**Kick-off: hydraulic orange peel grab for scrap handlers**

Scrap yards running 20 to 30 t material handlers need a grab that bites into mixed scrap, carries it and turns it over the truck. We will build a hydraulic orange peel grab for them, about 80 a year.

**Work**
- Nominal volume 600 litres; rated load 6 t.
- Closing force of at least 30 kN at every point, anywhere in its travel.
- Irregular lumps must be held, not only loose piles.
- Shut from fully open within 3 s at full oil flow.
- Turn without end, with at least 1.5 kNm and 20 rpm.

**Size and mass**
- At least 1.8 m across the open points.
- Open, it must travel on a truck within the 2.55 m road width.
- No more than 1.9 m high when parked open on the ground.
- No more than 1.9 t empty.

**The carrier, which we can't change**
- The grab hangs by one eye, 105 mm thick and 125 mm wide, on the 60 mm pin of the carrier's link.
- Gripping circuit: 350 bar, up to 200 l/min, two G1 ports.
- Turning circuit: 170 bar, 19 to 30 l/min, two G1/2 ports. Ports to ISO 1179.
- There is no electricity at the end of the stick.

**Surroundings**
Outdoors all year, in rain, grit and sharp steel. Scrap falls on the grab and drags along it, so nothing that leaks or tears may lie exposed. Yards grease and repair these grabs themselves with ordinary tools.

**Our shop**
We are steel fabricators with our own machine shop. Welding is by hand in jigs, and we have no form grinder.

## Design

## What the points and the pin must carry

Load plus grab hang 7.72 t on the eye, about 77 kN. Each point must give 30 kN about 945 mm from its pivot, so a tine needs at least 28 kNm, fully open included. Irregular lumps mean that the tines must be able to stop at different angles.

## Where the drives go

| Choice | Taken | Alternative | Why it loses |
|---|---|---|---|
| Closing | one cylinder per tine, on shared lines | one central cylinder with links | the first tine to touch a lump stops the others |
| Direction | push to close | pull to close | an 80/50 cylinder pulls 107 kN: 107 × 200/945 = 23 kN at the open point |
| Tines | five | six | on a 250 mm pivot radius, pin caps end 145 mm off a tine's middle; the next sector starts at 144 |
| | | four | 310 mm shells cover 36% of the shut circumference, not 45% |
| Rotator | sunk into the column | on top of it | the 204 mm motor stack makes 1,712 mm into 1,916 |
| Turning | vane motor on the shaft | geared motor | adds teeth and a motor beside the column |

The body is a 300 mm column with the tines hinged round its foot and the cylinders upright above them.

## Force at the open point, speed at the pump

The pivot lies at radius 250, height 535; the rod pin is 296 mm from it. A 68° swing takes 325 mm of stroke. The cylinder's arm about the pivot is 200 mm open, 294 half way and 268 shut.

Bore 80 gives 5,027 mm² × 35 MPa = 176 kN, so a point gets 37, 55 and 50 kN before friction. Bore 70 gives 28 kN open, which fails. Bore 90 needs 10.3 litres for five strokes, 3.1 s at 200 l/min, which also fails. Bore 80 takes 8.2 litres and 2.5 s.

The 50 mm rod, taken as pinned over 919 mm, buckles at about 750 kN, four times the thrust.

## Keeping oil lines out of the scrap

A port at the cylinder's lower end would put a pipe where scrap strikes. Instead, rod-side oil runs between a liner and an outer jacket, and both ports sit in the head behind a 6 mm folded guard. The price is a second tube. The jacket's thinnest pressurised wall, 99 bore in 114.3, carries 35 × (57.15² + 49.5²)/(57.15² − 49.5²) = 245 MPa. A proof test at 1.5 times the pressure makes that 368, above the 355 MPa at which S355 yields, so the jacket is S460 tube, which yields at 460 MPa. A sleeve covers the rod.

## A tine that bends but doesn't tear

At 55 kN on the point, the worst spine section is where the back meets the fork's saddle: 55 kN × 709 mm = 39 kNm on 90 × 127 mm gives about 160 MPa. A welded box would rely on its seams there, so the spine is a solid casting. It is heavy, and the mass limit allows it.

The shell is 15 mm wear plate. Two 8 mm plates slope at 45° from spine to shell, so scrap slides off and the shell is propped out beyond the spine. The forged tip is welded on and can be cut off and replaced.

When shut, the pivot takes up to about 208 kN. Two bushes with 58 mm of bearing length each see 208,000/(2 × 55 × 58) = 33 MPa.

## The column is pulled apart by its own grip

Closing pushes the lugs up and the pivots down. Five cylinders pull 5 × 176 × cos 17° = 841 kN through the column where five hose windows pierce it. At mid-wall, 437 × 15 mm remains: 128 MPa, plus about 12 from the hanging load. The window corners have a 20 mm radius and remain the place to watch. A crack there would drop the load, so their fatigue life has to be worked out before the wall is settled.

## Turning without gears

At 170 bar and 19 l/min, with a tenth lost, 1.5 kNm needs at least 616 cm³ a turn and 20 rpm allows at most 855. A two-lobed ring, 80 mm wide with 10 mm of lift and eight vanes, takes 2 × 80 × π × (91² − 81²) mm³ = 865 cm³, since the line that fills a ramp also fills the room under its vanes. That gives 2.34 kNm in theory, 2.1 with losses, but only 19.8 rpm. Ring, rotor and vanes must be narrowed, and shaft, key, dowels and tie screws shortened to suit: 70 mm gives 756 cm³, 1.84 kNm with losses and 22.6 rpm. Two opposite lobes balance the side load on the shaft. Trapped oil holds the grab; a 190 bar relief cartridge lets it slip when a tine catches.

Two 32018 X taper bearings sit back to back. The body hangs from the flange, which presses the motor stack down onto the lower bearing and lock nut, so the hanging load doesn't stretch the tie screws. Eight M16 screws join eye and shaft: 77,000/(8 × 157) = 61 MPa. The upper bearing takes the push on the pile.

## Pieces, materials and processes

| Pieces | Material | Process and what it asks |
|---|---|---|
| Column, head ring, base, cheeks, doublers, gussets, stops, pads, lugs | S355, 15 to 50 mm | cut, some rolled, welded in a jig; pin bores line-bored afterwards |
| Spines | cast steel | sand cast; parted on the middle plane, 1.2° draft, slot and bores machined |
| Shells, side plates | wear steel 450 HB | laser, rolled; single curvature only |
| Tips | 42CrMo4 | drop forged, weld end milled |
| Eye | 42CrMo4 | sand cast, milled, drilled |
| Pins, rods, shaft | 42CrMo4 | turned, hardened, ground; rods chromed |
| Bushes | 16MnCr5 | turned, case hardened, ground |
| Thrust washers | spring steel | laser |
| Cam ring, rotor | 42CrMo4 | turned, milled; cam track milled before hardening |
| Vanes | tool steel O1 | milled, hardened, ground |
| Port housings, distributor, pistons, glands | ductile iron | turned, drilled |
| Jackets, liners, sleeves | S355 tube, jackets S460 | sawn, turned |
| Cylinder heads, rod eyes, sleeve feet | S355 | turned, milled or drilled |
| Guards, saddles, hose and eye covers (covers not drawn yet) | S355 | laser, guards folded to a 6 mm inside radius |
| Flange, cover, caps, pin washers, flags | S355 | laser or turned |

At 80 grabs a year the spine pattern makes 400 castings. One port housing serves above and below the motor, and one lug serves both sides of a cylinder.

Bearings, lock nut, key, seals, springs, relief cartridge, load-holding valves (not in the model yet), hoses, fittings and screws are bought.

## Four lines through a turning joint

All four lines run down 18.5 mm drillings in the shaft. The turning lines leave at the port housings; the gripping lines leave at a distributor below, with five outlets on each of two galleries. Ten DN10 hoses pass through the windows and rise behind the guards. At 40 l/min each carries 8.5 m/s.

Opening is harder on the shaft. At 200 l/min in, 200 × 5,027/3,063 = 328 l/min returns through one drilling, about 20 m/s. Larger drillings would weaken the shaft, so opening at full flow costs back pressure.

## Assembly, and getting a pin out again

1. Weld and line-bore the body. Weld the tines and press in their bushes.
2. Screw the eye to the shaft, slide the rotator's parts on over the shaft's tail, lower it into the column and screw down its flange.
3. Hang the tines and drive in all five pivot pins, then fit the caps.
4. Pin the cylinders, connect the hoses and screw on the guards.

The caps come last because a pivot pin slides past the next tine's doubler with 4 mm to spare, and a fitted cap blocks it. Changing one pin therefore means taking off a neighbour's cap too. Each guard comes off with one screw. Every tine hub, cylinder eye and the suspension eye has a grease nipple.

## Check against the brief

- **600 litres:** missed if measured inside the shells, which enclose an estimated 530. The backs of the spines enclose about 900. The shells and spines must grow until the shells enclose 600; point force, mass, open width and parked height have to be worked out again.
- **6 t:** not shown yet. The column, at 140 of 355 MPa, has margin, the window corners excepted. The spines' 160 MPa needs a steel grade to set against it, and the eye, its screws under side pull, the lock nut and the flange with its screws must be worked out; the whole load path is to be proof-tested.
- **30 kN at each point:** met by calculation as drawn, 37 kN at the weakest position, open, before friction; still to be shown for the larger tines.
- **Irregular lumps:** met; each tine stops on its own.
- **Closing in 3 s:** met, 2.5 s at 200 l/min.
- **1.5 kNm, 20 rpm, endless:** 2.1 kNm calculated, but 20 rpm is missed at 19 l/min, with 19.8, until the motor is narrowed. The track isn't ground after hardening, so leakage and wear are to be tested.
- **1.8 m across the points:** met as drawn, 2.06 m.
- **2.55 m road width:** met as drawn, 2.27 m over the spines.
- **1.9 m parked:** met as drawn, 1.71 m.
- **1.9 t:** 1.72 t as drawn. The larger shells and spines, the covers and the valves must fit into the 0.18 t that is left, which is still to be checked.
- **Carrier's pin and ports:** met. The eye is 105 mm thick and 125 mm wide, with two G1 and two G1/2 ports to ISO 1179. Its bushes close by about 0.06 mm when pressed in, so a 60 mm bore wouldn't let the 60 mm pin enter. They are bored to 60.2 mm, which leaves 0.2 − 0.06 = 0.14 mm of play.
- **No electricity:** met; oil alone drives it.
- **Yard repair:** met in part. Nipples, pins and guards need only ordinary tools; the glands need a pin spanner and the lock nut a hook spanner, which must come with the grab.
- **Rain and grit:** tine hubs, rods and rotator have dirt seals, the cylinder eyes and suspension eye only grease; their life outdoors is to be tested.
- **Nothing exposed:** missed in part. The cylinder ports lie behind guards, but the hoses can be reached through the gaps between the guards where they leave the windows, and the oil connections and relief cartridge at the eye remain open to knocks. Steel covers on the body must close those gaps, clear of the swinging cylinders, and others on the eye must shield its fittings, clear of the turning body. A torn hose would slacken all five tines and drop the load, so each closing port needs a load-holding valve with its own relief.

## What keeps this grab off the stick

The model that follows has no load-holding valves and no covers over the hoses and the eye's fittings, its shells are still the small ones and its motor is still 80 mm wide. For the valves, the room behind the guards and a pilot line from the opening side have to be worked out; for the covers, the way the hoses move and the room that the carrier's link and hose ends take. The valves, covers, window corners, motor and the rest of the load path hold up its release; the larger shells hold up the spine pattern, and so the release too.

design.py (build123d, millimetres) builds the pieces and their assembly, and ends with product, the parts list, where each made piece names the folder of its shop programs. Its other words: bodies: what moves as one, the first standing still; joins: how the copies of a body hold; joints: a tree, each at 0 in the pose drawn; stops: copies that meet at the end of a range; loops: pins that close a linkage; followers: pushed along until they touch; springs: their two ends; cables: drawn only; order: each copy with the way it comes from, and how far; show: about six seconds of the product at work; stands: false if it is held, hung or bolted down; mounted: what a wall, door or bench holds; part_of: the larger machine; digs: goes into the ground; yearly: how many are made in a year; spec: the ratings, loads, sizes and flows of such a product; drives: what moves each axis; tools: tool points with their payload. Part 1 of 3:

FILE: design.py
"""Five-tine hydraulic orange peel grab, 600 litres, with the rotator sunk into its column."""
from math import acos, atan2, cos, degrees, dist, hypot, radians, sin, sqrt, tan
from typing import NamedTuple

from build123d import *


def polar(radius, angle, centre=(0, 0)):
    return (centre[0] + radius * cos(radians(angle)), centre[1] + radius * sin(radians(angle)))


def bearing_of(start, end):
    return degrees(atan2(end[1] - start[1], end[0] - start[0]))


class Drilling(NamedTuple):
    """A hole from a point of the surface, or of the floor of its seat. Depth is that of the full diameter."""
    at: tuple
    along: tuple
    d: float
    depth: float
    thread: tuple = ()  # diameter, pitch, length
    seat: tuple = ()  # counterbore or spot face: diameter, height above the floor
    sink: float = 0  # countersink diameter
    reamed: bool = False


def radial(radius, angle, z):
    """Mouth and direction of a hole that points at the Z axis."""
    return (*polar(radius, angle), z), (*polar(-1, angle), 0)


UP, DOWN = (0, 0, 1), (0, 0, -1)

# ---------------------------------------------------------------- threads: diameter, pitch
M8, M10, M12, M16, M20 = (8, 1.25), (10, 1.5), (12, 1.75), (16, 2), (20, 2.5)
M10_FINE, M12_FINE, M20_FINE = (10, 1), (12, 1.5), (20, 1.5)
G38, G12, G1 = (16.662, 1.337), (20.955, 1.814), (33.249, 2.309)  # ISO 228 pipe threads, ports to ISO 1179

# ---------------------------------------------------------------- linkage, as radius and height in a tine's plane
TINES = 5
PITCH = 360 / TINES
HALF = PITCH / 2
HEAD_PIN, PIVOT = (200, 1370), (250, 535)
LEVER = (126, 268)  # rod pin, from the pivot
SWING = 68
ROD_PIN = (PIVOT[0] + LEVER[0], PIVOT[1] + LEVER[1])
SHUT_PIN = polar(hypot(*LEVER), bearing_of((0, 0), LEVER) - SWING, PIVOT)
RETRACTED = dist(HEAD_PIN, ROD_PIN)
STROKE = round(dist(HEAD_PIN, SHUT_PIN) - RETRACTED)
LEAN = 90 + bearing_of(HEAD_PIN, ROD_PIN)
GRIP_BAR, TURN_BAR, GRIP_FLOW, TURN_FLOW, PAYLOAD = 350, 170, 200, 19, 6000  # bar, l/min, kg

# ---------------------------------------------------------------- pins and bushes
PIVOT_D, PIN_D = 55, 40
PIN_PLAY, PRESS = 0.15, 0.08  # pressing closes a bush's bore by about 0.06
EDGE, PIN_EDGE, THREAD_EDGE = 1, 2, 1.5  # lead-in chamfers
PIVOT_BUSH, CYLINDER_BUSH, EYE_BUSH = (PIVOT_D, 65, 60), (PIN_D, 50, 40), (60.2, 72, 32)  # bore, seat, length
GREASE_GROOVE = (6, 1)  # width, depth
DIRT_SEAL_W = 5
THRUST_D, THRUST_BORE, THRUST_T = 100, PIVOT_D + 0.5, 1.5
PIVOT_CAP_D, PIVOT_CAP_T, PIVOT_CAP_EDGE = 62, 18, 6
WASHER_D, WASHER_BORE, WASHER_T = 54, 21, 6
FLAG_R, FLAG_TAIL_R, FLAG_REACH, FLAG_T, FLAG_ANGLE, FLAG_BORE = 33, 17, 48, 10, -20, PIN_D + 0.2
NIPPLE_SEAT = (20, 7)  # recess for a grease nipple M10 x 1, DIN 71412

# ---------------------------------------------------------------- body
COLUMN_D, COLUMN_T, COLUMN_Z, BODY_TOP = 300, 15, 480, 1405
COLUMN_R = COLUMN_D / 2
RING_T, BASE_T, DRAIN_D = 50, 25, 40
COLUMN_H = BODY_TOP - RING_T - COLUMN_Z
WINDOW_W, WINDOW_H, WINDOW_R, WINDOW_Z = 100, 150, 20, 1100
CHEEK_GAP, CHEEK_T, CHEEK_R = 174, 20, 65
CHEEK_IN, CHEEK_OUT = CHEEK_GAP / 2, CHEEK_GAP / 2 + CHEEK_T
CHEEK_BACK = sqrt(COLUMN_R ** 2 - CHEEK_IN ** 2) - PIVOT[0]
CHEEK_APEX, CHEEK_KNEE, CHEEK_WAIST = 395, (-24, 207), (-5, 122)  # from the pivot
DOUBLER_T, DOUBLER_BACK = 20, 50
PIVOT_L = 2 * (CHEEK_OUT + DOUBLER_T)
GUSSET_T, GUSSET_REACH, GUSSET_Z = 15, 275, (474, 578)
DECK_REACH, DECK_Z = 232, 650
STOP_T, STOP_REACH = 20, 252
PAD_T, PAD_H, PAD_ANGLE = 15, 160, 36
LUG_T, LUG_R, LUG_GAP = 40, 55, 43
LUG_Y = (LUG_GAP + LUG_T) / 2
LUG_ROOT = sqrt(COLUMN_R ** 2 - LUG_Y ** 2) - HEAD_PIN[0]
LUG_BEVEL = degrees(atan2(LUG_Y, LUG_ROOT + HEAD_PIN[0]))
HEAD_PIN_L = LUG_GAP + 2 * LUG_T

# ---------------------------------------------------------------- tine, from its pivot
# Shut, the shells enclose about 530 litres and the backs of the spines about 900; 600 is the nominal size.
SHELL_CENTRE, SHELL_R, SHELL_T, SHELL_W = (462, -247), 350, 15, 310
SHELL_FROM, SHELL_TO = 120, -5
SHELL_ROOT_L, SHELL_END_W, SHELL_CORNER_R = 158, 116, 60
JOINT_Y = -395  # where spine and shell end on the tip
SHELL_TAIL_L = (polar(SHELL_R, SHELL_TO, SHELL_CENTRE)[1] - JOINT_Y) / cos(radians(SHELL_TO))
BACK_CENTRE, BACK_R, SADDLE_R = (441, -219), 446, 300
ROOT_R, HUB_D, HUB_L = 65, 120, 170
FORK_R, FORK_W, SLOT_W = 38, 110, 46
NOSE_Y, THROAT, FORK_FOOT = (88, 118), (73, 183), 215
SLOT_FLOOR, SLOT_EDGE = ((60, 186), (250, 200), (292, 224)), 3
SPINE_W, SPINE_EDGE, DRAFT = 90, 8, 1.2
FLARE_ANGLE = 47
FLARE = ((-80, 56), (180, 68), (232, FORK_W / 2), (345, FORK_W / 2), (430, SPINE_W / 2), (470, SPINE_W / 2))  # way along that angle, half width
FLARE_BLEND = 100
SIDE_T, SIDE_R, SIDE_SLOPE, SIDE_MIDDLE, SIDE_CREST = 8, 345, 45, 62, 446
SIDE_FROM, SIDE_TO, WELD_GAP = -57, 51, 0.6
TIP_X = 815
TIP_SIDE = [(38, 0), (-33, 0), (-49, -140), (-23, -140), (29, -82)]
TIP_PLAN = [(103, 5), (134, -45), (126, -92), (40, -141)]  # width, height
TIP_HEEL_R, TIP_SHOULDER_R, TIP_EDGE, TIP_DRAFT, TIP_STOCK = 50, 30, 6, 3.5, 3.5

# ---------------------------------------------------------------- cylinder, along its axis from the head pin
BORE, ROD_D = 80, 50
ROD_THREAD, STUB_L, SOCKET_L, RELIEF_W = (30, 2), 36, 38, 4
LINER_D, LINER_SEAT_D, JACKET_D, JACKET_T = 95, 94, 114.3, 8
HEAD_D, HEAD_TOP, HEAD_FLOOR, HEAD_LEDGE, HEAD_END, HEAD_EYE_R = 130, 57, 86, 102, 142, 46
HEAD_GALLERY_D, HEAD_FLAT, CLOSE_PORT, OPEN_PORT, PORT_FACE = 100, 54, 72, 114, 63
EYE_W = CYLINDER_BUSH[2]
JACKET_TOP = HEAD_END - 8
PISTON_TOP, PISTON_L = HEAD_FLOOR + 2, 40
PISTON_BOSS, HEAD_RECESS = (44, 4), (50, 5)  # diameter, height: the boss closes the rod's thread off from the oil
BAND_W, BAND_T, PISTON_BANDS, PISTON_SEAL = 9.7, 1.5, (3, 27.3), (64.5, 16.85, 6.3)  # seal: groove diameter, start, width
GLAND_TOP = PISTON_TOP + PISTON_L + STROKE
GLAND_NOSE, GLAND_PILOT, GLAND_LAND, GLAND_SEAT, GLAND_L = 9, 15, 30, 49, 55  # ends of its steps
GLAND_NOSE_D, GLAND_LAND_D, GLAND_D, GLAND_THREAD = 70, 99, 112, (102, 2)
GLAND_BAND, ROD_SEALS, ROD_SEAL, SCRAPER = 5, (20, 32), (60, 8), (58, 46, 5)
GLAND_GROOVE, LINER_GROOVE = (93, 19, 6.3), (89.5, 5, 4)  # diameter, start, width
JACKET_L = GLAND_TOP + GLAND_SEAT - JACKET_TOP
LINER_L = GLAND_TOP + GLAND_PILOT - 0.3 - HEAD_FLOOR
LINER_SEAT_L, JACKET_LAND_L, JACKET_THREAD_L = 20, 36, 22
COLLAR_D, COLLAR_TOP, COLLAR_END, ROD_EYE_R = 100, 520, 553, 42
ROD_L = COLLAR_TOP - PISTON_TOP - PISTON_L
SLEEVE_D, SLEEVE_T, SLEEVE_TOP, SEAM = 127, 5, 154, 2.5
FOOT_D, FOOT_H, FOOT_T = 130, 26, 10
SLEEVE_L = COLLAR_TOP - FOOT_H - SLEEVE_TOP
FOOT_SCREWS = [polar(39, a) for a in (65, 115, 245, 295)]

# ---------------------------------------------------------------- guard, in the cylinder's frame
GUARD_T, GUARD_BEND_R, GUARD_W, GUARD_FACE, GUARD_BACK = 6, 6, 298, 72, 2
GUARD_TOP, GUARD_CORNER, GUARD_POINT, FACET_ANGLE = 52, 248, 309, 45
NOTCH_W = 42
SADDLE_W, SADDLE_T = 90, GUARD_FACE - GUARD_T - HEAD_FLAT

# ---------------------------------------------------------------- rotator
EYE_TURN, EYE_Z = -12, 1450
PORT_HEAD_D, PORT_HEAD_H, EYE_FOOT = 160, 70, 102
EYE_T, EYE_B, EYE_H, EYE_CORNER, EYE_EDGE, EYE_BORE_Z = 105, 125, 262, 36, 8, 185
EYE_GROOVE = (-14, 20, 122, 222, 57)  # place, width, from, to, floor
GRIP_PORT_Z, GRIP_PORT_FACE, GRIP_PORT_ANGLES = 40, 76, (140, 220)
TURN_PORT_Z, TURN_PORT_FACE = 48, 76
GRIP_LINES, TURN_LINES, LINE_D = ((-20, 13.5), (-20, -13.5)), ((0, -29), (0, 29)), 18.5
LINE_SEAT = (23.6, 1.6)
EYE_SCREWS = [polar(64, side * a) for a in (25, 65, 112, 167) for side in (1, -1)]  # between the ports
EYE_DOWELS = ((62, 0), (-46, 0))
SHAFT_D, SHAFT_NECK_D, SHAFT_TAIL_D, SHAFT_FLANGE_T, NUT_THREAD = 90, 100, 80, 16, (90, 2)
FLANGE_T, FLANGE_R, LOBE_R, LOBE_Y, FLANGE_BORE = 24.5, 148, 166, 65, 166
FLANGE_SCREWS = [polar(133, HALF + PITCH * k + a) for k in range(TINES) for a in (-6.5, 6.5)]
COVER_D, COVER_T, COVER_EDGE, COVER_SPIGOT = 232, 20, 3, (186, 3)
SHAFT_SEAL, WIPER = (180, 3.5, 10), (170, 5)  # the seal's lip points up: it keeps water out and lets surplus grease go
COVER_SCREWS = [polar(103, a) for a in range(0, 360, 90)]
MOTOR_D, MOTOR_W, HOUSING_T, HOUSING_SPIGOT = 236, 80, 62, (154, 8)
# A form grinder would finish the hardened track; here it is milled to size before it is hardened
CAM_MAJOR, CAM_MINOR, VANES = 91, 81, 8
VANE_T, VANE_H, VANE_FLOOR, VANE_POCKET, VANE_SPRINGS = 10, 25.5, 55, (7, 16), (-20, 20)
SIDE_PLAY = 0.06
VANE_ANGLES = [360 / VANES * (k + 0.5) for k in range(VANES)]
TIE_SCREWS = [polar(106, a) for a in VANE_ANGLES]
MOTOR_DOWELS = ((106, 0), (-106, 0))
MOTOR_GROOVE = (186, 194, 2.3)
# A ramp has two kidney ports on one line: the outer feeds the chambers, the inner the room under each vane that is sliding.
KIDNEYS, KIDNEY_ANGLES = ((84, 12, 6, 36, 10), (VANE_FLOOR + 3, 6, 3, 30, 5)), (45, 225)  # radius, width, depth, angle between the end centres, feed hole
GLIDE = (11, 4.2)  # groove of a rotary seal: more than the shaft, width
HOUSING_SEALS, HOUSING_GALLERY, CUP_RELIEF = (5, 32), (104, 14, 28), (122, 40)
CUP_Z, CUP_D, CUP_W, BEARING_W = 42, 140, 24, 32  # tapered roller bearing 32018 X, packed with grease
CONE_SEAT, CUP_SEAT = SHAFT_D + 0.03, CUP_D - 0.03  # m6 and N7
KEY_W, KEY_H, KEY_L, KEY_SUNK = 25, 14, 70, 9  # DIN 6885 A
NUT_D, NUT_H = 120, 18
MOTOR_TOP = BODY_TOP - HOUSING_T
MOTOR_BOTTOM = MOTOR_TOP - MOTOR_W
MOTOR_MIDDLE = MOTOR_TOP - MOTOR_W / 2
GALLERY_Z = sum(HOUSING_GALLERY[1:]) / 2
SHOULDER_Z, NUT_Z = MOTOR_TOP + CUP_Z + BEARING_W, MOTOR_BOTTOM - CUP_Z - BEARING_W
DISTRIBUTOR_Z = MOTOR_BOTTOM - HOUSING_T
DISTRIBUTOR_D, DISTRIBUTOR_H, DISTRIBUTOR_FLANGE, NUT_ROOM = 150, 131, (192, 20), (126, 36)
DISTRIBUTOR_SEALS, DISTRIBUTOR_GALLERIES, GALLERY, OUTLET_FACE = (43, 81, 119), (64, 102), (96, 20), 73
DISTRIBUTOR_SCREWS = [polar(86, a) for a in range(30, 360, 60)]
SHAFT_L = EYE_Z - DISTRIBUTOR_Z + DISTRIBUTOR_H + 2
FRONT = -90  # way of the first tine
MOTOR_CLOCK = EYE_TURN - FRONT - PITCH  # the motor's holes, from a tine
TAIL_L, ELBOW_OUT, ELBOW_L = 52, 26, 58
# Compact spiral hose DN10, 420 bar, 250 and 262 long between its ferrules: it keeps a bend radius of about 63 through the cylinder's swing.
HOSE_D, HOSE_BOWS = 17, (((175, 109, -9), (243, 102, 29)), ((179, -110, -12), (252, -103, 23)))  # out, aside, above its outlet


def clocked(points):
    return [polar(hypot(*p), bearing_of((0, 0), p) + MOTOR_CLOCK) for p in points]


def nipple_hole(at, along, depth):
    return Drilling(at, along, 9, depth, (*M10_FINE, 8), NIPPLE_SEAT)


# ---------------------------------------------------------------- holes, in each piece's own frame
RING_HOLES = [Drilling((*p, 0), DOWN, 14, 36, (*M16, 30)) for p in FLANGE_SCREWS]
RING_DRAINS = [Drilling((*p, 0), DOWN, 8, RING_T) for p in FLANGE_SCREWS]
CHEEK_VENTS = [Drilling((-36, y, CHEEK_T), DOWN, 8, CHEEK_T) for y in (-42, 42)]  # under the doubler
FLAG_SCREW = polar(FLAG_REACH, FLAG_ANGLE, LEVER)
FLAG_HOLES = [Drilling((FLAG_REACH, 0, FLAG_T), DOWN, 11, FLAG_T, sink=22.6)]
FORK_HOLES = [Drilling((*FLAG_SCREW, -FORK_W / 2), UP, 8.5, 23, (*M10, 18))]
SPINE_VENTS = [Drilling((*polar(SHELL_R + 30, a, SHELL_CENTRE), SPINE_W / 2), DOWN, 9, SPINE_W) for a in (80, 40)]  # between the hollows behind the side plates
NUT_LOCK = Drilling(*radial(NUT_D / 2, 45, NUT_H / 2 + 1), 8, (NUT_D - SHAFT_D) / 2 + 1)
HUB_HOLES = [Drilling((0, 8 - ROOT_R, 0), (0, 1, 0), 9, 27, (*M10_FINE, 8)), Drilling((0, -ROOT_R, 0), (0, 1, 0), NIPPLE_SEAT[0], 6)]
PIVOT_CAP_HOLES = [Drilling((0, 0, PIVOT_CAP_T), DOWN, 13.5, PIVOT_CAP_T, sink=27.1)]
PIVOT_PIN_HOLES = [Drilling((0, 0, side * PIVOT_L / 2), (0, 0, -side), 10.2, 32, (*M12, 26)) for side in (1, -1)]
HEAD_PIN_HOLES = [Drilling((0, 0, side * HEAD_PIN_L / 2), (0, 0, -side), 17.5, 35, (*M20, 29)) for side in (1, -1)]
ROD_PIN_HOLES = [HEAD_PIN_HOLES[0]._replace(at=(0, 0, FORK_W / 2))]
BUSH_HOLES = [Drilling(*radial(CYLINDER_BUSH[1] / 2, a, 0), 4, 6) for a in (0, 180)]
HEAD_PORTS = [Drilling((0, -PORT_FACE, CLOSE_PORT), (0, 1, 0), 15.2, 18, (*G38, 14), (24, 3)),
              Drilling((0, PORT_FACE, OPEN_PORT), (0, -1, 0), 15.2, 18, (*G38, 14), (24, 3))]
HEAD_HOLES = [Drilling((0, 18 - PORT_FACE, CLOSE_PORT), (0, 1, 0), 10, PORT_FACE - 14),
              Drilling((HEAD_FLAT, 0, CLOSE_PORT), (-1, 0, 0), 10.2, 27, (*M12, 22)),
              nipple_hole((HEAD_EYE_R - NIPPLE_SEAT[1], 0, 14), (-1, 0, 0), 20)]
RECESS_FLOOR = HEAD_FLOOR - HEAD_RECESS[1]
HEAD_INLET = Drilling((0, 0, RECESS_FLOOR), DOWN, 12, RECESS_FLOOR - CLOSE_PORT + 2)
LINER_HOLES = [Drilling(*radial(LINER_D / 2, a, LINER_L - 10), 8, 9) for a in range(0, 360, 90)]
LOCK_Z = PISTON_BANDS[1] + BAND_W / 2
PISTON_HOLES = [Drilling(*radial(BORE / 2 - BAND_T, 0, LOCK_Z), 6.8, 26.5, (*M8, 25.5))]
GLAND_HOLES = [Drilling((x, 0, GLAND_L), DOWN, 8, 8) for x in (41, -41)]  # for a pin spanner
COLLAR_Z, EYE_ROOT = COLLAR_TOP - RETRACTED, COLLAR_END - RETRACTED
ROD_EYE_HOLES = [Drilling(*radial(COLLAR_D / 2 - 16, 180, COLLAR_Z + 15), 6.8, 22, (*M8, 21), (10, 16)),
                 nipple_hole((ROD_EYE_R - NIPPLE_SEAT[1], 0, -12), (-1, 0, 0), 16)]
COLLAR_HOLES = [Drilling((*p, EYE_ROOT - 8), DOWN, 9, COLLAR_END - COLLAR_TOP - 8, seat=(15, 8)) for p in FOOT_SCREWS]
FOOT_HOLES = [Drilling((*p, FOOT_H), DOWN, 6.8, FOOT_T, (*M8, FOOT_T)) for p in FOOT_SCREWS]
FOOT_DRAINS = [Drilling((x, 0, FOOT_H), DOWN, 6, FOOT_T) for x in (54, -54)]  # rain leaves the sleeve here
SADDLE_HOLES = [Drilling((0, 0, SADDLE_T), DOWN, 13.5, SADDLE_T, sink=27.1)]
EYE_FOOT_HOLES = [*(Drilling((*p, 0), UP, 14, 33, (*M16, 28)) for p in EYE_SCREWS),
                  *(Drilling((*p, 0), UP, 12, 14, reamed=True) for p in EYE_DOWELS),
                  *(Drilling((*p, 0), UP, LINE_D, GRIP_PORT_Z + 4) for p in GRIP_LINES),
                  *(Drilling((*p, 0), UP, 14, TURN_PORT_Z + 4) for p in TURN_LINES)]
GRIP_PORTS = [Drilling(*radial(GRIP_PORT_FACE, a, GRIP_PORT_Z), 30.75, 24, (*G1, 20), (42, 5)) for a in GRIP_PORT_ANGLES]
TURN_PORTS = [Drilling(*radial(TURN_PORT_FACE, a, TURN_PORT_Z), 19, 20, (*G12, 16), (34, 5)) for a in (270, 90)]
RELIEF_L = 54  # the cartridge's nose seals beyond the mouth of its side way
RELIEF_PORT = Drilling(*radial(TURN_PORT_FACE, 0, TURN_PORT_Z), LINE_D, RELIEF_L, (*M20_FINE, 15), (34, 5))
EYE_NIPPLE = Drilling((EYE_GROOVE[0], -EYE_GROOVE[4], EYE_BORE_Z + 18), (0, 1, 0), 9, 30, (*M10_FINE, 8))
EYE_WAYS = [*(Drilling(*radial(GRIP_PORT_FACE - 24, a, GRIP_PORT_Z), 17, 26) for a in GRIP_PORT_ANGLES),
            Drilling(*radial(TURN_PORT_FACE - 20, 270, TURN_PORT_Z), 10, TURN_PORT_FACE - 18),
            Drilling(*radial(TURN_PORT_FACE - 20, 90, TURN_PORT_Z), 10, 28),
            Drilling(*radial(TURN_PORT_FACE - RELIEF_L, 0, TURN_PORT_Z), 8, TURN_PORT_FACE - RELIEF_L - 1)]
RELIEF_WAY = Drilling((TURN_PORT_FACE, -4, TURN_PORT_Z), (*polar(1, bearing_of((TURN_PORT_FACE, -4), TURN_LINES[1])), 0), 8, 82)  # from the cartridge's side to the other turning line
TURN_DEPTHS = (EYE_Z - MOTOR_TOP - GALLERY_Z, EYE_Z - MOTOR_BOTTOM + GALLERY_Z)
GRIP_DEPTHS = [EYE_Z - DISTRIBUTOR_Z + z for z in DISTRIBUTOR_GALLERIES]
SHAFT_TOP_HOLES = [*(Drilling((*p, 0), DOWN, 17.5, SHAFT_FLANGE_T) for p in EYE_SCREWS),
                   Drilling((*EYE_DOWELS[0], 0), DOWN, 12, 14, reamed=True), Drilling((*EYE_DOWELS[1], 0), DOWN, 12.2, 14),  # one locates, one only clocks
                   *(Drilling((*p, -LINE_SEAT[1]), DOWN, LINE_D, depth, seat=LINE_SEAT) for p, depth in zip(TURN_LINES, TURN_DEPTHS)),
                   *(Drilling((*p, -LINE_SEAT[1]), DOWN, LINE_D, SHAFT_L / 2, seat=LINE_SEAT) for p in GRIP_LINES)]
SHAFT_TAIL_HOLES = [Drilling((*p, -SHAFT_L), UP, LINE_D, SHAFT_L / 2, (*M20_FINE, 15)) for p in GRIP_LINES]
SHAFT_WAYS = [*(Drilling(*radial(SHAFT_D / 2, bearing_of((0, 0), p), -depth), 12, 14) for p, depth in zip(TURN_LINES, TURN_DEPTHS)),
              *(Drilling(*radial(SHAFT_TAIL_D / 2, bearing_of((0, 0), p), -depth), 16, 14) for p, depth in zip(GRIP_LINES, GRIP_DEPTHS))]
FLANGE_HOLES = [*(Drilling((*p, FLANGE_T - 16.5), DOWN, 17.5, FLANGE_T - 16.5, seat=(26, 16.5)) for p in FLANGE_SCREWS),
                *(Drilling((*p, FLANGE_T), DOWN, 10.2, FLANGE_T, (*M12, FLANGE_T)) for p in clocked(TIE_SCREWS)),
                *(Drilling((*p, FLANGE_T), DOWN, 6.8, FLANGE_T, (*M8, FLANGE_T)) for p in clocked(COVER_SCREWS))]
COVER_HOLES = [Drilling((*p, COVER_T), DOWN, 9, COVER_T, sink=18.1) for p in COVER_SCREWS]
HOUSING_FACE_HOLES = [*(Drilling((*p, 0), UP, 13.5, HOUSING_T) for p in TIE_SCREWS),
                      *(Drilling((*p, 0), UP, 10, 14, reamed=True) for p in MOTOR_DOWELS),
                      *(Drilling((*polar(radius, a), 0), UP, feed, GALLERY_Z) for radius, *_, feed in KIDNEYS for a in KIDNEY_ANGLES)]
HOUSING_BACK_HOLES = [Drilling((*p, HOUSING_T), DOWN, 6.8, 22, (*M8, 18)) for p in DISTRIBUTOR_SCREWS]
HOUSING_WAYS = [Drilling(*radial(MOTOR_D / 2, a, GALLERY_Z), 10.5, 68, (*M12_FINE, 13)) for a in KIDNEY_ANGLES]
CAM_HOLES = [*(Drilling((*p, MOTOR_W), DOWN, 13.5, MOTOR_W) for p in TIE_SCREWS),
             *(Drilling((*p, MOTOR_W), DOWN, 10, MOTOR_W, reamed=True) for p in MOTOR_DOWELS)]
VANE_HOLES = [Drilling((0, 0, z), (1, 0, 0), *VANE_POCKET) for z in VANE_SPRINGS]
DISTRIBUTOR_HOLES = [Drilling((*p, 0), DOWN, 9, DISTRIBUTOR_FLANGE[1]) for p in clocked(DISTRIBUTOR_SCREWS)]
WEEP_HOLE = Drilling(*radial(DISTRIBUTOR_D / 2, 0, 4 - NUT_ROOM[1]), 4, 14)  # oil that passes a seal can't build pressure round the nut
OUTLETS = [Drilling(*radial(OUTLET_FACE, HALF + PITCH * k, -z), 15.2, 27, (*G38, 14), (24, 3)) for z in DISTRIBUTOR_GALLERIES for k in range(TINES)]


# ================================================================ sketches and tools
def outline(points):
    """A face through the points. One with a third number is reached by an arc of that radius, which turns left if it is positive."""
    edges = []
    for a, b in zip(points, [*points[1:], points[0]]):
        start, end = Vector(*a[:2]), Vector(*b[:2])
        if len(b) == 2:
            edges.append(Edge.make_line(start, end))
            continue
        chord = end - start
        rise = abs(b[2]) - sqrt(max(b[2] ** 2 - chord.length ** 2 / 4, 0))
        right = Vector(chord.Y, -chord.X).normalized() * (1 if b[2] > 0 else -1)
        edges.append(Edge.make_three_point_arc(start, (start + end) / 2 + right * rise, end))
    face = Face(Wire(edges))
    return face if face.normal_at().Z > 0 else -face


def oblong(x0, x1, y0, y1):
    return outline([(x0, y0), (x1, y0), (x1, y1), (x0, y1)])


def section(points):
    """Half section of a turned shape, from diameters and heights."""
    return Plane.XZ * outline([(d / 2, z) for d, z in points])


def band(inside, outside, z0, z1):
    return section([(inside, z0), (outside, z0), (outside, z1), (inside, z1)])


def disc(d, at=(0, 0)):
    return Pos(*at) * Face(Wire.make_circle(d / 2))


def hexagon(across):
    return outline([polar(across / sqrt(3), a) for a in range(0, 360, 60)])


def drills(holes):
    """The room that each hole takes, with its seat, countersink, thread and drill point."""
    tools = []
    for h in holes:
        wide = h.thread[0] if h.thread else h.d
        steps = [(0, -2), (h.sink or wide, -2)]
        if h.seat:
            steps = [(0, -h.seat[1] - 2), (h.seat[0], -h.seat[1] - 2), (h.seat[0], 0), (wide, 0)]
        if h.sink:
            steps += [(h.sink, 0), (wide, (h.sink - wide) / 2)]
        if h.thread:
            steps += [(wide, h.thread[2]), (h.d, h.thread[2])]
        steps += [(h.d, h.depth), (0, h.depth + (0.3 * h.d if h.d <= 25 else 0))]
        tools.append(Plane(h.at, z_dir=h.along).location * Solid.revolve(section(list(dict.fromkeys(steps))), 360, Axis.Z))
    return tools


def rims(part, *places):
    """The round edges about Z with these diameters and heights."""
    return [e for e in part.edges().filter_by(GeomType.CIRCLE) if hypot(e.arc_center.X, e.arc_center.Y) < 0.01
            and any(abs(2 * e.radius - d) < 0.01 and abs(e.arc_center.Z - z) < 0.01 for d, z in places)]


def touching(centre, radius, point, side):
    """Where a straight line from the point touches the circle."""
    return polar(radius, bearing_of(centre, point) + side * degrees(acos(radius / dist(centre, point))), centre)


# ================================================================ body
def make_column():
    with BuildPart() as column:
        revolve(band(COLUMN_D - 2 * COLUMN_T, COLUMN_D, 0, COLUMN_H), Axis.Z)
        # hose windows, cut before rolling: their sides point at the axis
        with BuildSketch(Plane.YZ.offset(COLUMN_R), mode=Mode.PRIVATE) as window:
            with Locations((0, WINDOW_Z - COLUMN_Z)):
                RectangleRounded(WINDOW_W, WINDOW_H, WINDOW_R)
        mouth = window.sketch.face()
        throat = mouth.transform_geometry(Matrix([[0.7, 0, 0, 0], [0, 0.7, 0, 0], [0, 0, 1, 0]]))
        cutter = loft([mouth, throat], ruled=True, mode=Mode.PRIVATE)
        with PolarLocations(0, TINES, HALF):
            add(cutter, mode=Mode.SUBTRACT)
    return column.part


RING_BORE = MOTOR_D + 0.4


def make_head_ring():
    with BuildPart() as ring:
        revolve(band(RING_BORE, COLUMN_D, -RING_T, 0), Axis.Z)
        chamfer(rims(ring, (RING_BORE, 0)), EDGE)
        add(drills(RING_HOLES + RING_DRAINS), mode=Mode.SUBTRACT)
    return ring.part


def make_base_plate():
    with BuildPart() as plate:
        extrude(disc(COLUMN_D), BASE_T)
        Hole(DRAIN_D / 2)
    return plate.part


def cheek_outline():
    return outline([(CHEEK_BACK, -CHEEK_R), (0, -CHEEK_R), (*polar(CHEEK_R, 58), CHEEK_R), (*CHEEK_WAIST, -100), CHEEK_KNEE, (CHEEK_BACK, CHEEK_APEX)])


def cheek_mitre(z):
    """Where the plane half way to the next tine crosses the cheek, z above its inner face."""
    return (CHEEK_IN + z) / tan(radians(HALF)) - PIVOT[0]


def make_left_cheek():
    with BuildPart() as cheek:
        extrude(cheek_outline(), CHEEK_T)
        Hole(PIVOT_D / 2)
        add(drills(CHEEK_VENTS), mode=Mode.SUBTRACT)
        split(bisect_by=Plane((cheek_mitre(0), 0, 0), z_dir=(sin(radians(HALF)), 0, -cos(radians(HALF)))))
    return cheek.part


def make_right_cheek():
    with BuildPart() as cheek:
        add(mirror(make_left_cheek(), Plane.XY, mode=Mode.PRIVATE))
    return cheek.part


def doubler_outline():
    return outline([(-DOUBLER_BACK, -CHEEK_R), (0, -CHEEK_R), (0, CHEEK_R, CHEEK_R), (-DOUBLER_BACK, CHEEK_R)])


def make_doubler():
    with BuildPart() as doubler:
        extrude(doubler_outline(), DOUBLER_T / 2, both=True)
        Hole(PIVOT_D / 2)
    return doubler.part


def wedge(points):
    """A plate between two tines' cheeks, from the points along one of them (radius, way off the tine's middle)."""
    side = [polar(hypot(*p), bearing_of((0, 0), p) - HALF) for p in points]
    return outline([*side, *((x, -y) for x, y in reversed(side))])


WEDGE_BACK = (CHEEK_OUT / tan(radians(HALF)) + 8, CHEEK_OUT)  # the point is snipped for the cheeks' seam
GUSSET_SIDE = [WEDGE_BACK, (PIVOT[0] - DOUBLER_BACK, CHEEK_OUT), (PIVOT[0] - DOUBLER_BACK, PIVOT_L / 2), (GUSSET_REACH, PIVOT_L / 2)]
DECK_SIDE = [WEDGE_BACK, (DECK_REACH, CHEEK_OUT)]


def make_gusset():
    with BuildPart() as gusset:
        extrude(wedge(GUSSET_SIDE), GUSSET_T)
    return gusset.part


def make_deck_gusset():
    with BuildPart() as gusset:
        extrude(wedge(DECK_SIDE), GUSSET_T)
    return gusset.part


def stop_outline():
    back = CHEEK_BACK + PIVOT[0]
    return outline([(back, -CHEEK_IN, -COLUMN_R), (STOP_REACH, -CHEEK_IN), (STOP_REACH, CHEEK_IN), (back, CHEEK_IN)])


def make_stop_plate():
    with BuildPart() as plate:
        extrude(stop_outline(), STOP_T)
    return plate.part


def make_column_pad():
    with BuildPart() as pad:
        revolve(Rot(0, 0, -PAD_ANGLE / 2) * band(COLUMN_D, COLUMN_D + 2 * PAD_T, 0, PAD_H), Axis.Z, PAD_ANGLE)
    return pad.part


LUG_BACK = LUG_ROOT - LUG_T / 2 * tan(radians(LUG_BEVEL)) - 2


def lug_outline():
    return outline([(LUG_BACK, -LUG_R), (0, -LUG_R), (0, LUG_R, LUG_R), (LUG_BACK, LUG_R)])


def make_lug():
    with BuildPart() as lug:
        extrude(lug_outline(), LUG_T / 2, both=True)
        Hole(PIN_D / 2)
        # the root is bevelled to lie on the column
        split(bisect_by=Plane((LUG_ROOT, 0, 0), z_dir=(cos(radians(LUG_BEVEL)), 0, sin(radians(LUG_BEVEL)))))
    return lug.part


# ================================================================ tine
def spine_outline(stock):
    """The spine on its parting plane, with stock at the end that takes the tip."""
    crest, tail = polar(SHELL_R, SHELL_FROM, SHELL_CENTRE), polar(SHELL_R, SHELL_TO, SHELL_CENTRE)
    end = JOINT_Y - stock
    a, b, c = BACK_R + SADDLE_R, FORK_R + SADDLE_R, dist(BACK_CENTRE, LEVER)
    saddle = polar(a, bearing_of(BACK_CENTRE, LEVER) - degrees(acos((a * a + c * c - b * b) / (2 * a * c))), BACK_CENTRE)
    nose = STOP_REACH - PIVOT[0]
    return outline([
        (0, -ROOT_R, ROOT_R),
        (crest[0] - (crest[1] + ROOT_R) / tan(radians(SHELL_FROM - 90)), -ROOT_R),
        crest,
        (*tail, -SHELL_R),
        (tail[0] + (tail[1] - end) * tan(radians(SHELL_TO)), end),
        (BACK_CENTRE[0] + sqrt(BACK_R ** 2 - (end - BACK_CENTRE[1]) ** 2), end),
        (*polar(BACK_R, bearing_of(BACK_CENTRE, saddle), BACK_CENTRE), BACK_R),
        (*polar(FORK_R, bearing_of(LEVER, saddle), LEVER), -SADDLE_R),
        (LEVER[0] - FORK_R, LEVER[1], FORK_R),
        (LEVER[0] - FORK_R, FORK_FOOT),
        (*THROAT, -50),
        (nose, NOSE_Y[1]),
        (nose, NOSE_Y[0]),
        touching((0, 0), ROOT_R, (nose, NOSE_Y[0]), 1)])


def spine_half_width(x, y):
    way = x * cos(radians(FLARE_ANGLE)) + y * sin(radians(FLARE_ANGLE))
    for (d0, w0), (d1, w1) in zip(FLARE, FLARE[1:]):
        if d0 <= way <= d1 and x < BACK_CENTRE[0] + BACK_R / 2:
            return w0 + (w1 - w0) * (way - d0) / (d1 - d0)
    return SPINE_W / 2


def fork_slot(beyond):
    """The fork's slot, drawn on past the spine's edge."""
    back, low, front = SLOT_FLOOR
    top = LEVER[1] + FORK_R + beyond
    with BuildPart() as slot:
        extrude(outline([(back[0] - beyond, back[1]), back, low, (*front, 70), (front[0], top), (back[0] - beyond, top)]), SLOT_W / 2, both=True)
        chamfer([e for e in slot.edges() if e.bounding_box().size.Z < 1], SLOT_EDGE)
    return slot.part


def spine_blank(stock):
    """The spine as cast, without its slot and bores."""
    flare_plane = Plane((0, 0, 0), x_dir=(*polar(1, FLARE_ANGLE), 0), z_dir=(*polar(1, FLARE_ANGLE - 90), 0))
    with BuildPart() as widths:
        extrude(oblong(-100, 1000, -500, 400), SPINE_W / 2)
        with BuildSketch(flare_plane) as flare:
            add(outline([(FLARE[0][0], 0), *FLARE, (FLARE[-1][0], 0)]))
            fillet(flare.vertices().sort_by(Axis.X)[2:-2], FLARE_BLEND)
        extrude(amount=500, both=True)
    with BuildPart() as spine:
        extrude(spine_outline(stock + 5), HUB_L / 2 - 10, taper=DRAFT)
        add(widths.part, mode=Mode.INTERSECT)
        split(bisect_by=Plane((0, JOINT_Y - stock, 0), z_dir=(0, 1, 0)))
        back = [e for e in spine.edges() if e.bounding_box().min.Z > SPINE_W / 2 - 1 and e.geom_type != GeomType.LINE
                and e.center().X > LEVER[0] - FORK_R and dist(tuple(e.center())[:2], SHELL_CENTRE) > SHELL_R + 20]
        fillet(back, SPINE_EDGE)
        revolve(section([(0, 0), (HUB_D + 4, 0), (HUB_D, HUB_L / 2 + stock), (0, HUB_L / 2 + stock)]), Axis.Z)
        mirror(about=Plane.XY)
    return spine.part


def make_spine():
    with BuildPart() as spine:
        add(spine_blank(0))
        add(fork_slot(10), mode=Mode.SUBTRACT)
        Hole(PIVOT_BUSH[1] / 2)
        chamfer(rims(spine, (PIVOT_BUSH[1], HUB_L / 2), (PIVOT_BUSH[1], -HUB_L / 2)), EDGE)
        with Locations(LEVER):
            Hole(PIN_D / 2)
        add(drills(FORK_HOLES + HUB_HOLES + SPINE_VENTS), mode=Mode.SUBTRACT)
    return spine.part


def shell_end(length):
    """A flat, tapering end, from the line where the rolling begins."""
    centre, end = (0, SHELL_W / 2 - SHELL_CORNER_R), (length, SHELL_END_W / 2)
    x, y = touching(centre, SHELL_CORNER_R, end, 1)
    return [(0, -SHELL_W / 2), (x, -y, SHELL_CORNER_R), (end[0], -end[1]), end, (x, y), (0, SHELL_W / 2, SHELL_CORNER_R)]


def shell_plane(angle, way):
    """On the shell's outer face: X along it, Z inward."""
    return Plane(polar(SHELL_R, angle), x_dir=(*polar(1, angle + 90 * way), 0), z_dir=(*polar(-1, angle), 0))


def make_shell():
    with BuildPart() as shell:
        revolve(Rot(0, 0, SHELL_TO) * band(2 * (SHELL_R - SHELL_T), 2 * SHELL_R, -SHELL_W / 2, SHELL_W / 2), Axis.Z, SHELL_FROM - SHELL_TO)
        extrude(shell_plane(SHELL_FROM, 1) * outline(shell_end(SHELL_ROOT_L)), SHELL_T)
        extrude(shell_plane(SHELL_TO, -1) * outline(shell_end(SHELL_TAIL_L)), SHELL_T)
    return shell.part


def side_plane(side):
    """A side plate is part of a cylinder whose axis leans: its frame on the tine, Z along that axis."""
    out, across = Vector(*polar(1, SIDE_MIDDLE), 0), Vector(0, 0, side)
    s, c = sin(radians(SIDE_SLOPE)), cos(radians(SIDE_SLOPE))
    normal = out * c + across * s
    crest = Vector(*polar(SIDE_CREST, SIDE_MIDDLE, SHELL_CENTRE), side * SPINE_W / 2)
    return Plane(crest - normal * (SIDE_R + SIDE_T), x_dir=normal, z_dir=(across * c - out * s) * side)


def side_edges():
    """For each angle round that axis, where along it the plate's underside meets the spine and the shell."""
    frame = side_plane(1)

    def meets(angle, beyond):
        low, high = -400, 400
        while high - low > 0.001:
            z = (low + high) / 2
            low, high = (low, z) if beyond(frame.from_local_coords((*polar(SIDE_R, angle), z))) else (z, high)
        return low

    return [(a, meets(a, lambda p: p.Z > spine_half_width(p.X, p.Y) + WELD_GAP), meets(a, lambda p: p.Z > 0 and dist((p.X, p.Y), SHELL_CENTRE) < SHELL_R + 0.02))
            for a in range(SIDE_FROM, SIDE_TO + 1, 3)]


def make_left_side_plate():
    with BuildPart() as plate:
        loft([Rot(0, 0, a) * band(2 * SIDE_R, 2 * (SIDE_R + SIDE_T), z0, z1) for a, z0, z1 in side_edges()])
    return plate.part


def make_right_side_plate():
    with BuildPart() as plate:
        add(mirror(make_left_side_plate(), Plane.XY, mode=Mode.PRIVATE))
    return plate.part


def tip_blank():
    """The tip as forged, parted on XY, with stock on the end that is welded."""
    with BuildPart() as tip:
        with BuildSketch() as side:
            add(outline([*((x, TIP_STOCK) for x, _ in TIP_SIDE[:2]), *TIP_SIDE[2:]]))
            fillet(side.vertices().sort_by(Axis.Y)[2], TIP_HEEL_R)
        extrude(amount=TIP_PLAN[1][0] / 2 + 2, taper=TIP_DRAFT)
        with BuildSketch(Plane.ZY) as plan:
            add(outline([*((w / 2, y) for w, y in TIP_PLAN), *((-w / 2, y) for w, y in reversed(TIP_PLAN))]))
            fillet(plan.vertices().sort_by(Axis.Y)[2:-2], TIP_SHOULDER_R)
        extrude(amount=SHELL_W / 2, both=True, mode=Mode.INTERSECT)
        fillet([e for e in tip.edges() if e.bounding_box().size.Y > 3 and e.bounding_box().min.Z > 1], TIP_EDGE)
        mirror(about=Plane.XY)
    return tip.part


def make_tip():
    with BuildPart() as tip:
        add(tip_blank())
        split(bisect_by=Plane.XZ)
    return tip.part


# ================================================================ pins and bushes
def bush(bore, seat, length):
    with BuildPart() as part:
        revolve(band(bore, seat + PRESS, -length / 2, length / 2), Axis.Z)
        chamfer(part.edges().filter_by(GeomType.CIRCLE), EDGE)
    return part.part


def make_pivot_bush():
    return bush(*PIVOT_BUSH)


def make_eye_bush():
    return bush(*EYE_BUSH)


def make_cylinder_bush():
    bore, seat, _ = CYLINDER_BUSH
    width, depth = GREASE_GROOVE
    with BuildPart() as part:
        add(bush(*CYLINDER_BUSH))
        revolve(band(0, bore + 2 * depth, -width / 2, width / 2), Axis.Z, mode=Mode.SUBTRACT)
        revolve(band(seat - 2 * depth, seat + 2, -width / 2, width / 2), Axis.Z, mode=Mode.SUBTRACT)
        add(drills(BUSH_HOLES), mode=Mode.SUBTRACT)
    return part.part


def pin(d, z0, z1, holes):
    with BuildPart() as part:
        revolve(band(0, d - PIN_PLAY, z0, z1), Axis.Z)
        chamfer(part.edges().filter_by(GeomType.CIRCLE), PIN_EDGE)
        add(drills(holes), mode=Mode.SUBTRACT)
    return part.part


def make_pivot_pin():
    return pin(PIVOT_D, -PIVOT_L / 2, PIVOT_L / 2, PIVOT_PIN_HOLES)


def make_head_pin():
    return pin(PIN_D, -HEAD_PIN_L / 2, HEAD_PIN_L / 2, HEAD_PIN_HOLES)


def make_rod_pin():
    return pin(PIN_D, -FORK_W / 2 - FLAG_T, FORK_W / 2, ROD_PIN_HOLES)


def make_pivot_cap():
    with BuildPart() as cap:
        extrude(disc(PIVOT_CAP_D), PIVOT_CAP_T)
        chamfer(rims(cap, (PIVOT_CAP_D, PIVOT_CAP_T)), PIVOT_CAP_EDGE)
        add(drills(PIVOT_CAP_HOLES), mode=Mode.SUBTRACT)
    return cap.part


def make_pin_washer():
    with BuildPart() as washer:
        extrude(disc(WASHER_D), WASHER_T)
        Hole(WASHER_BORE / 2)
    return washer.part


def make_thrust_washer():
    with BuildPart() as washer:
        extrude(disc(THRUST_D), THRUST_T)
        Hole(THRUST_BORE / 2)
    return washer.part


def flag_outline():
    flank = degrees(acos((FLAG_R - FLAG_TAIL_R) / FLAG_REACH))
    tail = (FLAG_REACH, 0)
    return outline([(*polar(FLAG_R, -flank), FLAG_R), polar(FLAG_TAIL_R, -flank, tail), (*polar(FLAG_TAIL_R, flank, tail), FLAG_TAIL_R), polar(FLAG_R, flank), (-FLAG_R, 0, FLAG_R)])


def make_pin_flag():
    with BuildPart() as flag:
        extrude(flag_outline(), FLAG_T)
        Hole(FLAG_BORE / 2)
        add(drills(FLAG_HOLES), mode=Mode.SUBTRACT)
    return flag.part


# ================================================================ cylinder
def cylinder_eye(radius, root):
    """A ball-ended stub from its root on the axis, milled flat on both sides and bored for the bush."""
    way = 1 if root > 0 else -1
    with BuildPart() as eye:
        revolve(Plane.XZ * outline([(0, root), (0, -way * radius), (radius, 0, way * radius), (radius, root)]), Axis.Z)
        Box(2 * radius + 2, EYE_W, 4 * radius, mode=Mode.INTERSECT)
        extrude(Plane.XZ * disc(CYLINDER_BUSH[1]), EYE_W, both=True, mode=Mode.SUBTRACT)
        chamfer(eye.faces().sort_by(Axis.Y)[0].inner_wires()[0].edges(), EDGE)  # lead-in for the bush
    return eye.part


HEAD_ROOM = [(0, HEAD_FLOOR), (LINER_SEAT_D, HEAD_FLOOR), (LINER_SEAT_D, HEAD_LEDGE - 2), (HEAD_GALLERY_D, HEAD_LEDGE + 3), (HEAD_GALLERY_D, JACKET_TOP),
             (JACKET_D + 0.3, JACKET_TOP), (JACKET_D + 0.3, HEAD_END), (0, HEAD_END)]


def make_cylinder_head():
    with BuildPart() as head:
        revolve(band(0, HEAD_D, HEAD_TOP, HEAD_END), Axis.Z)
        revolve(section(HEAD_ROOM), Axis.Z, mode=Mode.SUBTRACT)
        revolve(band(0, HEAD_RECESS[0], RECESS_FLOOR, HEAD_FLOOR), Axis.Z, mode=Mode.SUBTRACT)
        add(cylinder_eye(HEAD_EYE_R, HEAD_TOP))
        # flat and ledge for the guard's saddle
        extrude(Plane.XZ * oblong(HEAD_FLAT, HEAD_D, HEAD_TOP - 1, HEAD_LEDGE), HEAD_D, both=True, mode=Mode.SUBTRACT)
        add(drills([*HEAD_PORTS, *HEAD_HOLES, HEAD_INLET]), mode=Mode.SUBTRACT)
    return head.part


JACKET_BORE, JACKET_RELIEF = JACKET_D - 2 * JACKET_T, (GLAND_THREAD[0] + 0.6, JACKET_L - JACKET_THREAD_L, RELIEF_W)
JACKET_LAND = [(GLAND_LAND_D + 0.8, JACKET_RELIEF[1]), (GLAND_LAND_D, JACKET_RELIEF[1] - 1.2), (GLAND_LAND_D, JACKET_L - JACKET_LAND_L)]


def make_jacket():
    d, start, width = JACKET_RELIEF
    with BuildPart() as jacket:
        revolve(band(JACKET_BORE, JACKET_D, 0, JACKET_L), Axis.Z)
        revolve(section([(0, JACKET_L), (GLAND_THREAD[0], JACKET_L), (GLAND_THREAD[0], start), *JACKET_LAND, (0, JACKET_L - JACKET_LAND_L)]), Axis.Z, mode=Mode.SUBTRACT)
        revolve(band(0, d, start, start + width), Axis.Z, mode=Mode.SUBTRACT)
        chamfer(rims(jacket, (JACKET_D, 0)), EDGE)
    return jacket.part


LINER_PILOT = LINER_SEAT_D - 0.1


def make_liner():
    d, start, width = LINER_GROOVE
    with BuildPart() as liner:
        revolve(band(BORE, LINER_D, 0, LINER_L), Axis.Z)
        revolve(band(LINER_PILOT, LINER_D, 0, LINER_SEAT_L), Axis.Z, mode=Mode.SUBTRACT)
        revolve(band(d, LINER_D, start, start + width), Axis.Z, mode=Mode.SUBTRACT)
        chamfer(rims(liner, (LINER_PILOT, 0), (BORE, LINER_L)), EDGE)
        add(drills(LINER_HOLES), mode=Mode.SUBTRACT)
    return liner.part


SOCKET_RELIEF_D = ROD_THREAD[0] + 0.6


def rod_socket(mouth, way):
    """The blind thread that takes an end of the rod, with its relief."""
    d, floor = ROD_THREAD[0], mouth + way * SOCKET_L
    return section([(0, mouth), (d, mouth), (d, floor - way * RELIEF_W), (SOCKET_RELIEF_D, floor - way * RELIEF_W), (SOCKET_RELIEF_D, floor), (0, floor)])


PISTON_D = BORE - 0.6


def make_piston():
    d, start, width = PISTON_SEAL
    with BuildPart() as piston:
        extrude(disc(PISTON_D), PISTON_L)
        chamfer(piston.edges().filter_by(GeomType.CIRCLE), EDGE)
        extrude(disc(PISTON_BOSS[0]), -PISTON_BOSS[1])
        for z in PISTON_BANDS:
            revolve(band(BORE - 2 * BAND_T, BORE, z, z + BAND_W), Axis.Z, mode=Mode.SUBTRACT)
        revolve(band(d, BORE, start, start + width), Axis.Z, mode=Mode.SUBTRACT)
        revolve(rod_socket(PISTON_L, -1), Axis.Z, mode=Mode.SUBTRACT)
        add(drills(PISTON_HOLES), mode=Mode.SUBTRACT)
    return piston.part


ROD_RELIEF_D = ROD_THREAD[0] - 3


def make_rod():
    with BuildPart() as rod:
        revolve(band(0, ROD_THREAD[0], -STUB_L, ROD_L + STUB_L), Axis.Z)
        chamfer(rod.edges().filter_by(GeomType.CIRCLE), THREAD_EDGE)
        revolve(band(0, ROD_D, 0, ROD_L), Axis.Z)
        chamfer(rims(rod, (ROD_D, 0), (ROD_D, ROD_L)), EDGE)
        for z in (-RELIEF_W, ROD_L):
            revolve(band(ROD_RELIEF_D, ROD_D, z, z + RELIEF_W), Axis.Z, mode=Mode.SUBTRACT)
    return rod.part


GLAND_BORE = ROD_D + 0.5
GLAND_STEPS = [(GLAND_NOSE_D, 0), (GLAND_NOSE_D, GLAND_NOSE), (BORE - 2, GLAND_NOSE), (BORE - 0.1, GLAND_NOSE + 1), (BORE - 0.1, GLAND_PILOT),
               (GLAND_LAND_D - 2, GLAND_PILOT), (GLAND_LAND_D - 0.1, GLAND_PILOT + 1), (GLAND_LAND_D - 0.1, GLAND_LAND), (GLAND_THREAD[0], GLAND_LAND + 1.5),
               (GLAND_THREAD[0], GLAND_SEAT), (GLAND_D, GLAND_SEAT), (GLAND_D, GLAND_L)]
GLAND_GROOVES = [(ROD_D + 2 * BAND_T, GLAND_BAND, BAND_W), *((ROD_SEAL[0], z, ROD_SEAL[1]) for z in ROD_SEALS), SCRAPER]
GLAND_RELIEF = (GLAND_THREAD[0] - 3, GLAND_SEAT - RELIEF_W, RELIEF_W)


def make_gland():
    with BuildPart() as gland:
        revolve(section([(GLAND_BORE, 0), *GLAND_STEPS, (GLAND_BORE, GLAND_L)]), Axis.Z)
        chamfer(rims(gland, (GLAND_BORE, 0), (GLAND_BORE, GLAND_L), (GLAND_D, GLAND_L)), EDGE)
        for d, start, width in (GLAND_GROOVE, GLAND_RELIEF):
            revolve(band(d, GLAND_D, start, start + width), Axis.Z, mode=Mode.SUBTRACT)
        for d, start, width in GLAND_GROOVES:
            revolve(band(0, d, start, start + width), Axis.Z, mode=Mode.SUBTRACT)
        add(drills(GLAND_HOLES), mode=Mode.SUBTRACT)
    return gland.part


def make_rod_eye():
    with BuildPart() as eye:
        revolve(band(0, COLLAR_D, COLLAR_Z, EYE_ROOT), Axis.Z)
        add(cylinder_eye(ROD_EYE_R, EYE_ROOT))
        revolve(rod_socket(COLLAR_Z, 1), Axis.Z, mode=Mode.SUBTRACT)
        add(drills(ROD_EYE_HOLES + COLLAR_HOLES), mode=Mode.SUBTRACT)
    return eye.part


SLEEVE_BORE, FOOT_BORE = SLEEVE_D - 2 * SLEEVE_T, ROD_D + 0.3


def make_sleeve():
    with BuildPart() as sleeve:
        revolve(band(SLEEVE_BORE, SLEEVE_D, 0, SLEEVE_L), Axis.Z)
        chamfer(rims(sleeve, (SLEEVE_D, SLEEVE_L)), SEAM)
    return sleeve.part


def make_sleeve_foot():
    with BuildPart() as foot:
        revolve(band(FOOT_BORE, FOOT_D, 0, FOOT_H), Axis.Z)
        revolve(band(0, SLEEVE_BORE, 0, FOOT_H - FOOT_T), Axis.Z, mode=Mode.SUBTRACT)
        chamfer(rims(foot, (FOOT_D, 0), (FOOT_D, FOOT_H)), SEAM)
        add(drills(FOOT_HOLES + FOOT_DRAINS), mode=Mode.SUBTRACT)
    return foot.part


# ================================================================ guard: its outer face on XY, Y down the cylinder, the flanges folded up
GUARD_R = GUARD_BEND_R + GUARD_T
GUARD_SLANT = degrees(atan2(GUARD_POINT - GUARD_CORNER, GUARD_W / 2))
GUARD_SIDE = GUARD_W / 2 - GUARD_R
FACET_SETBACK = GUARD_R * tan(radians(FACET_ANGLE / 2)) / cos(radians(GUARD_SLANT))
FACET_START, FACET_NOTCH_R = 20, 75  # the sleeve passes between the two facets


def facet_fold(x):
    return (x, GUARD_POINT - FACET_SETBACK - abs(x) * tan(radians(GUARD_SLANT)))

def guard_folds():
    """The folds of one half: start and end of the line where each begins, its angle, and its flange (along that line, out from the fold)."""
    depth = GUARD_FACE - GUARD_BACK
    drop = 1 / tan(radians(FACET_ANGLE)) / cos(radians(GUARD_SLANT))
    start, end = (GUARD_SIDE, GUARD_TOP), (GUARD_SIDE, facet_fold(GUARD_SIDE)[1] - 1)
    length, corner = dist(start, end), GUARD_CORNER - GUARD_TOP
    side = [(0, 0), (0, depth - GUARD_R), (corner + depth * drop, depth - GUARD_R), (corner + (GUARD_R + 1) * drop, 1), (length, 1), (length, 0)]
    first, last = facet_fold(GUARD_SIDE - 1), facet_fold(FACET_START)
    slope, reach = radians(FACET_ANGLE), (depth - GUARD_T) / sin(radians(FACET_ANGLE)) - 2

    def across(x, out):
        forward = GUARD_R * sin(slope) + out * cos(slope)
        return ((first[0] + forward * sin(radians(GUARD_SLANT)) - x) / cos(radians(GUARD_SLANT)), out)

    inside = GUARD_W / 2 - GUARD_T - 0.5
    facet = [(0, 0), across(inside, 14), across(inside, reach), across(SLEEVE_D / 2 + 4, reach), (dist(first, last), 0, FACET_NOTCH_R)]
    return [(start, end, 90, side), (first, last, FACET_ANGLE, facet)]


def guard_face():
    (top, side_end, *_), (first, last, *_) = guard_folds()
    return [(0, CLOSE_PORT + NOTCH_W / 2), (NOTCH_W / 2, CLOSE_PORT, -NOTCH_W / 2), (NOTCH_W / 2, GUARD_TOP), top, side_end, first, last, (0, GUARD_POINT - 2)]


def make_guard():
    with BuildPart() as guard:
        extrude(outline(guard_face()), GUARD_T)
        for start, end, angle, flange in guard_folds():
            along = Vector(*end) - Vector(*start)
            fold = Axis((*start, GUARD_R), -along)
            edge = Plane(start, x_dir=along, z_dir=along.cross(Vector(UP))) * oblong(0, along.length, 0, GUARD_T)
            revolve(edge, fold, angle)
            leaf = Plane(start, x_dir=along, z_dir=DOWN) * outline(flange)
            extrude(leaf.rotate(fold, angle), -GUARD_T)
        mirror(about=Plane.YZ)
    return guard.part


def saddle_outline():
    return oblong(-SADDLE_W / 2, SADDLE_W / 2, GUARD_TOP - CLOSE_PORT, HEAD_LEDGE - CLOSE_PORT - 0.3)


def make_saddle():
    with BuildPart() as saddle:
        extrude(saddle_outline(), SADDLE_T)
        add(drills(SADDLE_HOLES), mode=Mode.SUBTRACT)
    return saddle.part


# ================================================================ rotator
def eye_blank(stock):
    """The eye as cast, parted on YZ, with stock under its foot."""
    r, half, top = PORT_HEAD_D / 2, EYE_B / 2, EYE_H - EYE_CORNER
    wide, low = r + 4, PORT_HEAD_H - 6
    with BuildPart() as lug:
        face = outline([(-half, 0), (half, 0), (half, top), (half - EYE_CORNER, EYE_H, EYE_CORNER), (EYE_CORNER - half, EYE_H), (-half, top, EYE_CORNER)])
        extrude(Plane.YZ * face, EYE_T / 2, taper=DRAFT)
        fillet([e for e in lug.faces().sort_by(Axis.X)[-1].edges() if e.center().Z > 5], EYE_EDGE)
        mirror(about=Plane.YZ)
        split(bisect_by=Plane.XY.offset(PORT_HEAD_H))
    with BuildPart() as eye:
        loft([Pos(0, 0, z) * outline([(x, -y), (x, y), (0, y + x * tan(radians(DRAFT))), (-x, y), (-x, -y), (0, -y - x * tan(radians(DRAFT)))])
              for z, x, y in ((-stock, wide, wide), (low, wide, wide), (EYE_FOOT, EYE_T / 2 - EYE_EDGE / 2, half - EYE_EDGE / 2))], ruled=True)
        revolve(band(0, PORT_HEAD_D, -stock, EYE_H), Axis.Z, mode=Mode.INTERSECT)
        add(lug.part)
    return eye.part


def make_eye():
    x, width, z0, z1, floor = EYE_GROOVE
    with BuildPart() as eye:
        add(eye_blank(0))
        extrude(Plane.YZ * disc(EYE_BUSH[1], (0, EYE_BORE_Z)), EYE_T, both=True, mode=Mode.SUBTRACT)
        with BuildSketch(Plane.XZ.offset(floor)):
            with Locations((x, (z0 + z1) / 2)):
                SlotCenterToCenter(z1 - z0, width, rotation=90)
        extrude(amount=10, mode=Mode.SUBTRACT)
        add(drills([*EYE_FOOT_HOLES, *GRIP_PORTS, *TURN_PORTS, RELIEF_PORT, EYE_NIPPLE, *EYE_WAYS, RELIEF_WAY]), mode=Mode.SUBTRACT)
    return eye.part


SHOULDER, NUT_START = SHOULDER_Z - EYE_Z, NUT_Z - EYE_Z + 2
NUT_END, SEAT_START = NUT_START - NUT_H - 4, SHOULDER - BEARING_W
